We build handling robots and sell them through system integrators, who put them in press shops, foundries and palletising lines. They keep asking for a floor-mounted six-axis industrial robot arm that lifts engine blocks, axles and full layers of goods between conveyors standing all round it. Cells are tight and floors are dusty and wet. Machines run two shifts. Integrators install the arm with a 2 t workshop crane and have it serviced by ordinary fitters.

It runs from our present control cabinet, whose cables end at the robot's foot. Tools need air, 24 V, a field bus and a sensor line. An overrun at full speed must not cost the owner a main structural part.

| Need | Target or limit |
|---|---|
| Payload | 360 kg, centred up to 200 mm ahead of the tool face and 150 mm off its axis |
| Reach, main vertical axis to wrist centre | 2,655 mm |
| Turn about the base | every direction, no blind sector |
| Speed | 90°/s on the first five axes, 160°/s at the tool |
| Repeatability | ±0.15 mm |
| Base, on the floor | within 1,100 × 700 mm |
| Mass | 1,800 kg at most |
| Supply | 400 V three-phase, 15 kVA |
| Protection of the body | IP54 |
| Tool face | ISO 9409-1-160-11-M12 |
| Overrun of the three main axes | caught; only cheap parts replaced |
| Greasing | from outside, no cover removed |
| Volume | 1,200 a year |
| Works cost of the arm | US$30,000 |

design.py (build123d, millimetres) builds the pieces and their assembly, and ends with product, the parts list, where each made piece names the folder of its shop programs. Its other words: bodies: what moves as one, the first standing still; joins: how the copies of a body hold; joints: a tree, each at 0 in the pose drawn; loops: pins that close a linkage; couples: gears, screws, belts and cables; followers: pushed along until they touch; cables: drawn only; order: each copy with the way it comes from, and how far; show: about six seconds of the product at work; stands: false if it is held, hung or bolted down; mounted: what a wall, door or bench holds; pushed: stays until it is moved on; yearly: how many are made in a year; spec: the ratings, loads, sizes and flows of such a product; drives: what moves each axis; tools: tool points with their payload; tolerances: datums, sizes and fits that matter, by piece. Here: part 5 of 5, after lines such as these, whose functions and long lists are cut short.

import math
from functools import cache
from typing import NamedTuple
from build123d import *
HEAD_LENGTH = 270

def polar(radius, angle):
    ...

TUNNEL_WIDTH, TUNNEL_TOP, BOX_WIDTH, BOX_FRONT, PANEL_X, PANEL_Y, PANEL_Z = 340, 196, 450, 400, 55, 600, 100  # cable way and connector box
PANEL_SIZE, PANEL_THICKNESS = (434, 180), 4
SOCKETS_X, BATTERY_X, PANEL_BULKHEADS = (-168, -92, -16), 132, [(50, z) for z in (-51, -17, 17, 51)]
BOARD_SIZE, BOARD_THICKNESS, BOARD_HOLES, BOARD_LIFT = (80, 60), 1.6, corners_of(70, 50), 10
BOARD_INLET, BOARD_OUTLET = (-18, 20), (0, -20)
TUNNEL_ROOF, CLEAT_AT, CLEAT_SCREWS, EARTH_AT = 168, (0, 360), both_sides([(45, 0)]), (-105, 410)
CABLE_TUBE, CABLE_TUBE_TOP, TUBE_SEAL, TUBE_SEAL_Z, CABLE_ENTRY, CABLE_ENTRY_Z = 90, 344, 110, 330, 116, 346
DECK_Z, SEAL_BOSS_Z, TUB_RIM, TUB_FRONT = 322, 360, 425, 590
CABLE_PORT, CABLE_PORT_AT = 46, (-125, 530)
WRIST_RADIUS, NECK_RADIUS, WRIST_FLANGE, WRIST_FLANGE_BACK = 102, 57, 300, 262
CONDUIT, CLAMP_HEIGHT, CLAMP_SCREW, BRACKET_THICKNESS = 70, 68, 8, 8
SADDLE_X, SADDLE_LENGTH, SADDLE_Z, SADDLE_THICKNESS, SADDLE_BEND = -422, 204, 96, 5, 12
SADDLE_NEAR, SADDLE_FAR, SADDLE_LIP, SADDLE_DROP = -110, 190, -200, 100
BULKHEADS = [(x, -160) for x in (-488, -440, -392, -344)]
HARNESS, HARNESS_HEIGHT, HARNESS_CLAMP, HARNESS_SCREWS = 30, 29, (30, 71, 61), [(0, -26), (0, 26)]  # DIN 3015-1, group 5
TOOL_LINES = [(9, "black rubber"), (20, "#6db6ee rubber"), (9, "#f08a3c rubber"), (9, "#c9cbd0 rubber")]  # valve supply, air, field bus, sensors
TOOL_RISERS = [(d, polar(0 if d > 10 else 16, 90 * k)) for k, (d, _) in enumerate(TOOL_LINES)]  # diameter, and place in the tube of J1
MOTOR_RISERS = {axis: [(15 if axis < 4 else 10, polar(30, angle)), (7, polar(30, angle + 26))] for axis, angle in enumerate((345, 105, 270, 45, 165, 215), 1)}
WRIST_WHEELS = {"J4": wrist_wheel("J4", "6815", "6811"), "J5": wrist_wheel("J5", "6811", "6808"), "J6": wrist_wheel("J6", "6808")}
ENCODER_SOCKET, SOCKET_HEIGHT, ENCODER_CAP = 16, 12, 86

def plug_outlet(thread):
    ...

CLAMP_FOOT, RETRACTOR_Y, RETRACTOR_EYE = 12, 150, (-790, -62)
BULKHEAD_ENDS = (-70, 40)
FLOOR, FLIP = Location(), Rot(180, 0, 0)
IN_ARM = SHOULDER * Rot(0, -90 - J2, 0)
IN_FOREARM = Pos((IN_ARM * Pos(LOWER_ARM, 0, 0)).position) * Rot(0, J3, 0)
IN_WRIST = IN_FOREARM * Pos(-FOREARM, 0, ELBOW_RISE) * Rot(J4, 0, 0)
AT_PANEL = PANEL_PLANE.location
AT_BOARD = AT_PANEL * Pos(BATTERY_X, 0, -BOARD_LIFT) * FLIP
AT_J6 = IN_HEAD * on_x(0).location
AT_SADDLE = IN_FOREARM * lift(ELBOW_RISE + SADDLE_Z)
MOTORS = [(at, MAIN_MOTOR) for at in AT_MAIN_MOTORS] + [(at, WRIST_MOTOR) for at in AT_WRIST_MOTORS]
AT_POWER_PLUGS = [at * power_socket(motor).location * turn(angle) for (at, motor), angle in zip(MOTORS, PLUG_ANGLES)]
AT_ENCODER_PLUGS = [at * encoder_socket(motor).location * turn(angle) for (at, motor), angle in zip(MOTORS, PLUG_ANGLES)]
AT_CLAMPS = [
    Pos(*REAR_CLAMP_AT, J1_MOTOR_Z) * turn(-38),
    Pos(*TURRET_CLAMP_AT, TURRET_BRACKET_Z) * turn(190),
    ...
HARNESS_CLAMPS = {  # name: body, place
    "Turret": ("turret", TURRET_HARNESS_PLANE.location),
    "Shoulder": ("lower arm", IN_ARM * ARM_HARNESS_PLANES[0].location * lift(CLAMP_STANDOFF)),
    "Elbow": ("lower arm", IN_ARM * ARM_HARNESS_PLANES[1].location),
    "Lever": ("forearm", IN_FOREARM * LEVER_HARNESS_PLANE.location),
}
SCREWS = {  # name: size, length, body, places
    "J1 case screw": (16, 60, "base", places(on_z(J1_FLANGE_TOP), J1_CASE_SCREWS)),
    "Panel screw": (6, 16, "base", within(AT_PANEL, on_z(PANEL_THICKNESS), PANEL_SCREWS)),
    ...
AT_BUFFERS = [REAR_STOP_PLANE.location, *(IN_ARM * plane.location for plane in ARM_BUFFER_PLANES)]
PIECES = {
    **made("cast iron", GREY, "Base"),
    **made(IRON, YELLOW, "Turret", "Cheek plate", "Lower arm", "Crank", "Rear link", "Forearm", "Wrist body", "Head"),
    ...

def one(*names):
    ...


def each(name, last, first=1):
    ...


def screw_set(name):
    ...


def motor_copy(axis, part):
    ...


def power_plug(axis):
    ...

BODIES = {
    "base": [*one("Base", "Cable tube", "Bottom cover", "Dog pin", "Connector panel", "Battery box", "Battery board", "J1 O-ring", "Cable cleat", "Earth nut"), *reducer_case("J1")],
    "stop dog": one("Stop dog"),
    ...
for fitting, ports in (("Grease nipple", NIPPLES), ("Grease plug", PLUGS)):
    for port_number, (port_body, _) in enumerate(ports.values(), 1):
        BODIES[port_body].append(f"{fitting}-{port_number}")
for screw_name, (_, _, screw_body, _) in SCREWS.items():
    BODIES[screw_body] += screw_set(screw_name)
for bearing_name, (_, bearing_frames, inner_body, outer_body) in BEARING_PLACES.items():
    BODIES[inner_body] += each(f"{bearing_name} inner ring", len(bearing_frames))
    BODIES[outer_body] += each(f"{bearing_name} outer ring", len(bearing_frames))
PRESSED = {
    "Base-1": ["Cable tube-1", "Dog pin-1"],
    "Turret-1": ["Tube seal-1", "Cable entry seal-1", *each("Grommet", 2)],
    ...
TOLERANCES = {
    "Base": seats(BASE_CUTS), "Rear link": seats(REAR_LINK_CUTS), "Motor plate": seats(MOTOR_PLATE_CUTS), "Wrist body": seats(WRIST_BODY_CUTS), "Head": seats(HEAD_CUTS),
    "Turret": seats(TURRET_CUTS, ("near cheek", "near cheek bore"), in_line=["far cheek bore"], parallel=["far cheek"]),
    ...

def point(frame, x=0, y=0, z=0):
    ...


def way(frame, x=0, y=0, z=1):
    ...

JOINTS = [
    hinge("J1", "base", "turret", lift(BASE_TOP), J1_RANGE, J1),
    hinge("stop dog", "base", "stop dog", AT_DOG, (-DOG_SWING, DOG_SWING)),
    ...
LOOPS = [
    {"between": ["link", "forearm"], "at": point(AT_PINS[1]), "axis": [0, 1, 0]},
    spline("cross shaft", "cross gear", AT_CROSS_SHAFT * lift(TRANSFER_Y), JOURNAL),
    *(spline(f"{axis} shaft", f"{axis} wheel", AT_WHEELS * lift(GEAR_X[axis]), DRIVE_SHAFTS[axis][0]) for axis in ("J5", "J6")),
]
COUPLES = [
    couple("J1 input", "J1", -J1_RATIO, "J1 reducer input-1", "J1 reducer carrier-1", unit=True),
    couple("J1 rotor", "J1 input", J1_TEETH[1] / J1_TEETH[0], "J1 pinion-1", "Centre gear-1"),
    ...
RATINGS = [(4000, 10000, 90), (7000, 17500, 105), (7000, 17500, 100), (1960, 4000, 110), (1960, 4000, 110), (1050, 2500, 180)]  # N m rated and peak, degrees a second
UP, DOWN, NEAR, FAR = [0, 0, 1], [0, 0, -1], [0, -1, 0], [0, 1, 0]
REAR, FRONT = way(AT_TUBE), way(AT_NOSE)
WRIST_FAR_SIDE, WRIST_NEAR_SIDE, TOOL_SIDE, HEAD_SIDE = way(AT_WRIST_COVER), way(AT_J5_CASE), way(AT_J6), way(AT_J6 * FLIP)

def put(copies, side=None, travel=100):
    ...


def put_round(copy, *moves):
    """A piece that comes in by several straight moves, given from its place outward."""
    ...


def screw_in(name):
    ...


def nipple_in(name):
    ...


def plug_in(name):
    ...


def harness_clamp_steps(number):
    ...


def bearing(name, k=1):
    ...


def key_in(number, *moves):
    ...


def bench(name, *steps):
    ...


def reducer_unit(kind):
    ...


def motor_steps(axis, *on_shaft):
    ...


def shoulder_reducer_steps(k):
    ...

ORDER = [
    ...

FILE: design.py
    bench("crank set", put("Crank-1"), put("Crank pin-1", NEAR, 270), put("Crank sleeve-1", FAR), put(bearing("Crank bearing"), FAR, 200), *shoulder_reducer_steps(2)),
    bench("shoulder set", put("Lower arm-1"), *shoulder_reducer_steps(1), *(put(f"Buffer-{k + 1}", way(AT_BUFFERS[k])) for k in (1, 2)),
          put(each("Clamp standoff", 2), FAR), *harness_clamp_steps(2), *harness_clamp_steps(3), put("@crank set", NEAR, 250)),
    put("@shoulder set", UP, 700),
    *(step for k, side in ((1, FAR), (2, NEAR)) for step in (put(f"Cheek plate-{k}", side), screw_in(f"J{k + 1} plate screw"), screw_in(f"J{k + 1} carrier screw"),
                                                             nipple_in(f"J{k + 1}"), *motor_steps(k + 1, f"Shoulder reducer input-{k}"))),

    bench("link set", put("Rear link-1"), *(step for k, side in ((1, NEAR), (2, FAR))
                                            for step in (put(bearing("Lower link bearing", k), side), put(bearing("Upper link bearing", k), side), put([f"Crank seal-{k}", f"Link seal-{k}"], side))),
          nipple_in("lower eye"), nipple_in("upper eye")),
    put("@link set", FAR, 90), put("Crank sleeve-2", FAR, 30), put("Crank lock nut-1", FAR, 30),
    bench("forearm set", put("Forearm-1"), put(bearing("Elbow bearing"), NEAR), put("Elbow seal-1", NEAR), put(bearing("Elbow bearing", 2), FAR), put("Elbow seal-2", FAR),
          put("J4 seal-1", FRONT), put(one("Dowel", "Diamond pin"), REAR), nipple_in("elbow"), plug_in("J4"), plug_in("gear case"), *harness_clamp_steps(4)),
    put("@forearm set", UP, 400), put("Elbow shaft-1", NEAR, 300), put("Elbow cap-1", NEAR), put(each("Elbow cap screw", 9), NEAR), put("Elbow sleeve-1", FAR), put("Elbow lock nut-1", FAR),
    put("Link pin-1", NEAR, 200), put("Link sleeve-1", FAR), put("Link lock nut-1", FAR),

    bench("J4 tube set", put("J4 drive tube-1"), key_in(1), put(reducer_unit("J4"), FRONT)),
    put("J4 O-ring-1", FRONT), put("@J4 tube set", FRONT, 1000), screw_in("J4 case screw"), put("J4 carrier O-ring-1", FRONT),
    bench("J5 tube set", put("J5 drive tube-1"), put(one("Needle bearing cup", "Needle bearing cage"), REAR, 300), put(bearing("Neck bearing", 2), FRONT, 300), put("Neck spacer-1", FRONT, 300),
          put(bearing("Neck bearing"), FRONT), put("Large shim-1", FRONT), key_in(2), put("J6 drive shaft-1", FRONT, 1350)),
    bench("mitre set", put("Large mitre gear-1"), put(bearing("Mitre bearing"), FRONT)),
    # A tube over the bare cross shaft backs the outer ring while the cover is pressed on. The mitre gear slides on last, at 150 C.
    bench("cross shaft set", put("Cross shaft-1"), put(bearing("Cover bearing"), WRIST_FAR_SIDE), put("Wrist cover-1", WRIST_FAR_SIDE),
          key_in(4), put("Small mitre gear-2", WRIST_NEAR_SIDE, 280)),
    bench("J5 reducer set", put(reducer_unit("J5")), put("Large mitre gear-2", WRIST_FAR_SIDE), put("J5 carrier O-ring-1", WRIST_NEAR_SIDE)),
    bench("side shaft set", put("Side shaft-1"), put(bearing("Side bearing"), WRIST_FAR_SIDE), put("Small shim-1", WRIST_FAR_SIDE), put(bearing("Side bearing", 2), WRIST_NEAR_SIDE), key_in(5), key_in(6)),
    bench("J6 reducer set", put(reducer_unit("J6")), put("Small mitre gear-4", HEAD_SIDE), put("J6 O-ring-1", HEAD_SIDE)),
    bench("head set", put("Head-1"), put(bearing("Head bearing"), WRIST_NEAR_SIDE), put("Cross gear-1", WRIST_NEAR_SIDE),
          put("@side shaft set", WRIST_NEAR_SIDE, 220), put("Circlip-1", WRIST_NEAR_SIDE), put("Transfer gear-1", WRIST_NEAR_SIDE),
          put_round("Small mitre gear-3", (WRIST_FAR_SIDE, 30), (TOOL_SIDE, 100)), put("Idler pin-1", WRIST_NEAR_SIDE), nipple_in("J6"), plug_in("J6"),
          put("@J6 reducer set", TOOL_SIDE), screw_in("J6 carrier screw"), put(each("Sealing cap", 12), TOOL_SIDE), put("Tool flange-1", TOOL_SIDE), screw_in("Flange screw")),
    bench("wrist set", put("Wrist body-1"), put("@J5 tube set", REAR, 300), put_round("@mitre set", (FRONT, 65), (WRIST_NEAR_SIDE, 150)), put("Shaft shim-1", FRONT, 170),
          key_in(3, (FRONT, 170)), put_round("Small mitre gear-1", (FRONT, 30), (WRIST_NEAR_SIDE, 150)), put("Front cap-1", FRONT), nipple_in("J4")),
    put("@wrist set", FRONT, 1100), *(put_round(copy, (FRONT, 60), ((at.position - IN_WRIST.position - WRIST_FLANGE_BACK * Vector(REAR)).normalized(), 80))
                                      for copy, at in zip(screw_set("J4 carrier screw"), SCREWS["J4 carrier screw"][3])),
    put("@J5 reducer set", WRIST_NEAR_SIDE, 200), screw_in("J5 case screw"),
    put_round("@head set", (WRIST_NEAR_SIDE, 6), (TOOL_SIDE, 25), (WRIST_NEAR_SIDE, 340)), screw_in("J5 carrier screw"), screw_in("J5 inner screw"),
    put("Wrist cover O-ring-1", WRIST_FAR_SIDE), put("@cross shaft set", WRIST_FAR_SIDE, 320), screw_in("Wrist cover screw"), nipple_in("J5"), plug_in("J5"),
    bench("idler set", put("Idler gear-1"), put(bearing("Idler bearing"), WRIST_FAR_SIDE)),
    put("@idler set", WRIST_NEAR_SIDE), put("Idler collar-1", WRIST_NEAR_SIDE),
    put("Head cover-1", WRIST_NEAR_SIDE), screw_in("Head cover screw"), plug_in("transfer inlet"), plug_in("transfer outlet"),

    *(step for axis in WRIST_WHEELS for step in (bench(f"{axis} wheel set", put(f"{axis} wheel-1"), put(bearing(f"{axis} wheel bearing"), FRONT)), put(f"@{axis} wheel set", REAR, 450))),
    put(bearing("Plate bearing"), REAR, 400), put("Motor plate-1", REAR, 400), screw_in("Motor plate screw"), nipple_in("gear case"),
    *(step for axis in (4, 5, 6) for step in motor_steps(axis, f"J{axis} pinion-1", f"Pinion washer-{axis - 3}")),

    *(put(copy, way(at), 30) for axis in range(1, 7) for copy, at in ((power_plug(axis), AT_POWER_PLUGS[axis - 1]), (f"Encoder plug-{axis}", AT_ENCODER_PLUGS[axis - 1]))),
    bench("panel set", put("Connector panel-1"), put(each("Bulkhead fitting", 8, 5), FAR), put(each("Bulkhead nut", 8, 5), NEAR), put(each("Panel socket", 3), FAR), put("Battery box-1", FAR),
          screw_in("Socket screw"), *(put(cell, FAR) for cell in each("Backup cell", 4)), put("Battery lid-1", FAR), screw_in("Battery lid screw"),
          put(each("Board standoff", 4), NEAR), put("Battery board-1", NEAR), screw_in("Board screw")),
    put("@panel set", FAR), screw_in("Panel screw"),

    put("Turret bracket-1", NEAR), screw_in("Turret bracket screw"), put(each("Bracket standoff", 2), NEAR), put("Shoulder bracket-1", NEAR, 200), screw_in("Shoulder bracket screw"),
    put("Elbow bracket-1", NEAR), screw_in("Elbow bracket screw"),
    bench("saddle set", put("Retractor-1"), put("Saddle-1", way(AT_SADDLE)), screw_in("Retractor screw"), put(each("Bulkhead fitting", 4), way(AT_SADDLE), 200),
          put(each("Bulkhead nut", 4), way(AT_SADDLE * FLIP))),
    put("@saddle set", way(AT_SADDLE), 300), screw_in("Saddle screw"),
    *(step for k, name in enumerate(("Rear", "Turret", "Shoulder", "Elbow", "Flange")) for step in (put(f"Conduit clamp-{k + 1}", way(AT_CLAMPS[k])), screw_in(f"{name} clamp screw"))),
    put("Conduit sleeve-1", NEAR), put("Grommet-1", NEAR), put("Grommet-2", FAR),
]

# ================================================================ Harness and dress pack

def on(body, frame, *points):
    """Stations of a cable on one body: (x, y, z), or with its heading (x, y, z, dx, dy, dz)."""
    return [(body, Vector(point(frame, *p[:3])), Vector(way(frame, *p[3:])) if p[3:] else None) for p in points]


def headed(route):
    """Where no heading is given, the cable follows the circle through its neighbours."""
    def heading(k):
        before, after = route[k][1] - route[k - 1][1], route[k + 1][1] - route[k][1]
        return (before.normalized() * after.length + after.normalized() * before.length).normalized()

    return [(body, at, heading(k) if given is None else given) for k, (body, at, given) in enumerate(route)]


def lane(route, across, up, side=(0, 1, 0)):
    """One line's way in a bundle."""
    stations = [(body, at, heading, heading.cross(Vector(side)).normalized()) for body, at, heading in headed(route)]
    return [(body, at + normal * up + normal.cross(heading) * across, heading) for body, at, heading, normal in stations]


def cable(d, finish, *legs):
    route = headed([station for leg in legs for station in leg])
    return {"d": d, "finish": finish, "through": [[body, [round(v, 1) for v in at], [round(v, 3) for v in heading]] for body, at, heading in route]}


SOCKET_BACK = PANEL_THICKNESS - 22


def riser(start, x, y):
    """From the back of the panel, through the cleat, under the base's web and up the tube in J1"""
    cleat = [(CLEAT_AT[0] + x, CLEAT_AT[1] + end, PANEL_Z + y, *NEAR) for end in (15, -15)]
    return [*on("base", AT_PANEL, (*start, *DOWN)), *on("base", FLOOR, *cleat, (x, 225, 68 + 0.8 * y), (x, 0.4 * y + 86, 42 + 0.6 * y, *NEAR), (x, y, 120, *UP)),
            *on("turret", FLOOR, (x, y, CABLE_ENTRY_Z, *UP), (x, y, SEAL_BOSS_Z, *UP))]


def in_harness_clamp(name):
    return on(*HARNESS_CLAMPS[name], *((end * HARNESS_CLAMP[0] / 2, 0, HARNESS_HEIGHT, 1, 0, 0) for end in (-1, 1)))


def into_plug(axis, thread):
    at = (AT_ENCODER_PLUGS if thread == ENCODER_SOCKET else AT_POWER_PLUGS)[axis - 1]
    return on("turret" if axis < 4 else "forearm", at * plug_outlet(thread).location, (0, 0, 0, 0, 0, -1))


def through_port(side, dx):
    return [(CABLE_PORT_AT[0] + dx, y, CABLE_PORT_AT[1], 0, side, 0) for y in ((235, 285) if side > 0 else (-278, -325))]


ARM_HARNESS = [  # its loop in the turret's tub pays out round the J2 reducer as the arm leans forward
    *on("turret", FLOOR, (-62, 52, 468, -0.6, 1, 0), (-98, 135, 432)), *in_harness_clamp("Turret"),
    *on("turret", FLOOR, (-335, 176, 394), (-428, 188, 462), (-345, 192, 532), (-130, 198, 600), (-30, 198, 755), (-150, 198, 862)), *in_harness_clamp("Shoulder"),
    *on("lower arm", IN_ARM, (398, 168, 30), (450, 94, 60, 0.6, -1, 0.1), (575, 40, 62), (700, 104, 60, 0.7, 1, 0), (772, 158, 32)), *in_harness_clamp("Elbow"),
    *on("forearm", IN_FOREARM, (0, 182, 0)), *in_harness_clamp("Lever"),
]
BRANCHES = {  # axis: the last stations of its power cable, and of its encoder cable
    1: ([(60, -10, 440), (150, -30, 495), (186, -10, 570)], [(70, 0, 436), (205, 30, 490), (235, 30, 640), (165, 25, 692)]),
    2: ([(-62, 26, 435), (-150, 130, 490), *through_port(1, -8), (-190, 420, 630)], [(-90, 10, 412), (-165, 130, 470), *through_port(1, 8), (-200, 480, 660)]),
    3: ([(-10, -80, 440), (-95, -185, 505), *through_port(-1, -8), (-195, -455, 620)], [(5, -80, 430), (-75, -185, 505), *through_port(-1, 8), (-228, -490, 615), (-285, -585, 725)]),
    4: ([(320, 185, 90), (405, 170, 190), (425, 80, 275), (420, -50, 285)], [(330, 175, 80), (425, 160, 165), (445, 75, 245), (432, -62, 250)]),
    5: ([(300, 200, 75), (325, 250, 160), (290, 232, 255)], [(315, 190, 70), (365, 220, 160)]),
    6: ([(285, 205, 85), (275, 262, 190), (262, 240, 310), (268, 150, 392)], [(305, 205, 62), (345, 250, 190), (340, 130, 362)]),
}


def motor_cables(axis):
    """Power with the brake pair, and encoder with the backup pair."""
    ends = ((MOTORS[axis - 1][1].socket, SOCKETS_X[axis > 3], 36 * ((axis - 1) % 3 - 1)), (ENCODER_SOCKET, SOCKETS_X[2], 14 * axis - 49))
    for k, ((d, place), (thread, x, y)) in enumerate(zip(MOTOR_RISERS[axis], ends)):
        arm = lane(ARM_HARNESS, *polar(9.5, 120 * axis + 60 * k)) if axis > 3 else []
        yield cable(d, "black rubber", riser((x, y, SOCKET_BACK), *place), arm,
                    on(*(("turret", FLOOR) if axis < 4 else ("forearm", IN_FOREARM)), *BRANCHES[axis][k]), into_plug(axis, thread))


def in_clamp(body, number, start=-26, end=26):
    return on(body, AT_CLAMPS[number - 1], *((x, 0, CLAMP_HEIGHT, 1, 0, 0) for x in (start, end)))


ARM_CONDUIT = [
    *in_clamp("turret", 1), *on("turret", FLOOR, (290, -200, 485), (331, -341, 386), (244, -453, 310), (112, -482, 302), (-66, -475, 336)),
    *in_clamp("turret", 2), *on("turret", FLOOR, (-428, -528, 368), (-591, -590, 372), (-725, -630, 440), (-794, -650, 569), (-768, -636, 690), (-680, -590, 768)),
    *in_clamp("turret", 3), *on("turret", FLOOR, (-405, -585, 946)), *on("lower arm", IN_ARM, (262, -515, 6), (572, -360, -133), (780, -270, -131)),
    *in_clamp("forearm", 4, -125),
]
WRIST_CONDUIT = [
    *on("forearm", AT_SADDLE, *((x, RETRACTOR_Y, RETRACTOR_EYE[1], -1, 0, 0) for x in (-310, RETRACTOR_EYE[0] - 22))),
    *on("wrist", IN_WRIST, (375, 174, 66), (240, 156, 162), (70, 165, 194), (-44, 178, 132), (-36, 182, 0)),
    *in_clamp("flange", 5),
]


def tool_line(k):
    """From the panel to its bulkhead coupling, on to the tool, and the plug at its end."""
    (d, finish), (x, y), place = TOOL_LINES[k], BULKHEADS[k], polar(17, 90 * k + 90)
    low, high = (SADDLE_THICKNESS - SADDLE_DROP + end for end in BULKHEAD_ENDS)
    plug = on("flange", AT_CLAMPS[4], *((reach, 1.3 * place[1] * reach / 90, CLAMP_HEIGHT + 1.3 * place[0] * reach / 90, 90, 1.3 * place[1], 1.3 * place[0]) for reach in (85, 150)))
    yield cable(d, finish, riser((*PANEL_BULKHEADS[k], PANEL_THICKNESS + BULKHEAD_ENDS[0]), *TOOL_RISERS[k][1]), on("turret", FLOOR, (55, -20 + place[0], 478 + place[1])), lane(ARM_CONDUIT, *place),
                on("forearm", AT_SADDLE, (-178, -218 + place[0], -92 - place[1], -1, 0, 0), (x + 2 * d + 35, -180, low - 2 * d - 38, -1, 0.3, 0), (x, y, low, *UP)))
    yield cable(d, finish, on("forearm", AT_SADDLE, (x, y, high, *UP), (x + 45, -110, 62), (x + 110, -25, 92), (-200, 85, 78), (-190, RETRACTOR_Y, -10, -0.5, 0.2, -1)), lane(WRIST_CONDUIT, *place), plug[:1])
    yield cable(d + 9, "#3a3a3c plastic", plug)


def board_lead(x, y, *stations):
    return cable(3, "red rubber", on("base", AT_BOARD, (x, y, BOARD_THICKNESS, *UP), *stations))


# Supply, all from the controller's cabinet (400 V, 3 phases, 15 kVA), which also holds the breaker, the fuses and the stop circuit: its button opens the amplifiers' contactor and drops the brakes.
# - Socket 1: the amplifiers of J1 to J3, 400 V, 25 A lasting and 63 A peak for 100 N m (4 x 6 mm2), on five modules of two 70 A contacts; their brakes, 90 V, 0.4 A each, on the sixth.
# - Socket 2: the amplifiers of J4 to J6, 400 V, 7.5 A lasting and 16 A peak for 25 N m (4 x 1.5 mm2), on three modules of three 40 A contacts; their brakes on a fourth.
# - Socket 3: six encoder inputs with their 5 V, 0.3 A each, a module for each. The battery board adds 6 V from the four cells, which keeps the counts while the cabinet is off.
# - Four bulkhead couplings: the tool's 24 V, 4 A, its air, field bus and sensors, through the dress pack.
# - Earth: a core in each motor cable, and a lead from socket 1 to the earth screw in the base.
CABLES = [
    *(line for axis in range(1, 7) for line in motor_cables(axis)),
    board_lead(*BOARD_INLET, (BOARD_INLET[0], 36, 26), (-8, 56, 8), (0, 36, -6, 0, -1, 0), (0, 14, -3, 0, -1, 0), (0, 0, -BOARD_LIFT - PANEL_THICKNESS, 0, -0.2, -1)),
    board_lead(*BOARD_OUTLET, (-70, 0, 74), (SOCKETS_X[2] - BATTERY_X + 11, 0, 8, 0, 0, -1)),
    cable(5, "#7fb82e rubber", on("base", AT_PANEL, (SOCKETS_X[0] + 12, -18, SOCKET_BACK, *DOWN)), on("base", FLOOR, (*EARTH_AT, TUNNEL_ROOF - 10, *UP))),
    cable(CONDUIT, "#45479b plastic", ARM_CONDUIT),  # both conduits are corrugated tubes round the tool's lines
    cable(CONDUIT, "#45479b plastic", WRIST_CONDUIT),
    *(line for k in range(len(TOOL_LINES)) for line in tool_line(k)),
]

product = {
    "name": "Six-axis industrial robot arm, 360 kg payload",
    "yearly": 1200,
    "pieces": PIECES,
    "bodies": BODIES,
    "joins": [[copy, seat, "press"] for seat, copies in PRESSED.items() for copy in copies],
    "joints": JOINTS,
    "loops": LOOPS,
    "couples": COUPLES,
    "followers": [{"joint": "stop dog", "between": ["Stop dog-1", "Turret-1"], "pushed": True}],
    "drives": [{"joint": f"J{axis}", "by": [motor_copy(axis, "stator"), motor_copy(axis, "rotor")], "rated": rated, "peak": peak, "speed": speed, "brake": True,
                **({"with": f"J{axis - 1}"} if axis > 4 else {})}  # the J6 motor turns with J4 as well as with J5
               for axis, (rated, peak, speed) in enumerate(RATINGS, 1)],
    "tools": [{"on": "Tool flange-1", "at": point(AT_J6, z=HEAD_LENGTH), "payload_kg": 360}],
    "cables": CABLES,
    "order": ORDER,
    "tolerances": TOLERANCES,
    "show": [
        {"move": {"J1": 0, "J2": 62, "J3": 5, "J4": 6, "J5": 60, "J6": 0}, "seconds": 1.2},
        {"move": {"J1": -45, "J2": 100, "J3": -25, "J4": 6, "J5": 53, "J6": 90}, "seconds": 1.2},
        {"move": {"J1": 30, "J2": 60, "J3": 15, "J4": 90, "J5": 150, "J6": 0}, "seconds": 1.4},
        {"move": {"J1": 100, "J2": 95, "J3": -15, "J4": 6, "J5": 43, "J6": -90}, "seconds": 1.4},
        {"move": {"J1": 0, "J2": 0, "J3": 0, "J4": 0, "J5": 0, "J6": 0}, "seconds": 1.8},
    ],
    "stands": False,
    "mounted": ["Base-1"],
    # Mass is the bare robot's, and IP54 its body's. Volts and watts are the cabinet's intake in VA
    "spec": {"grams": 1540000, "volts": 400, "watts": 15000, "ip": 54, "mates": [["Tool flange-1", "PCD 160"]]},
}
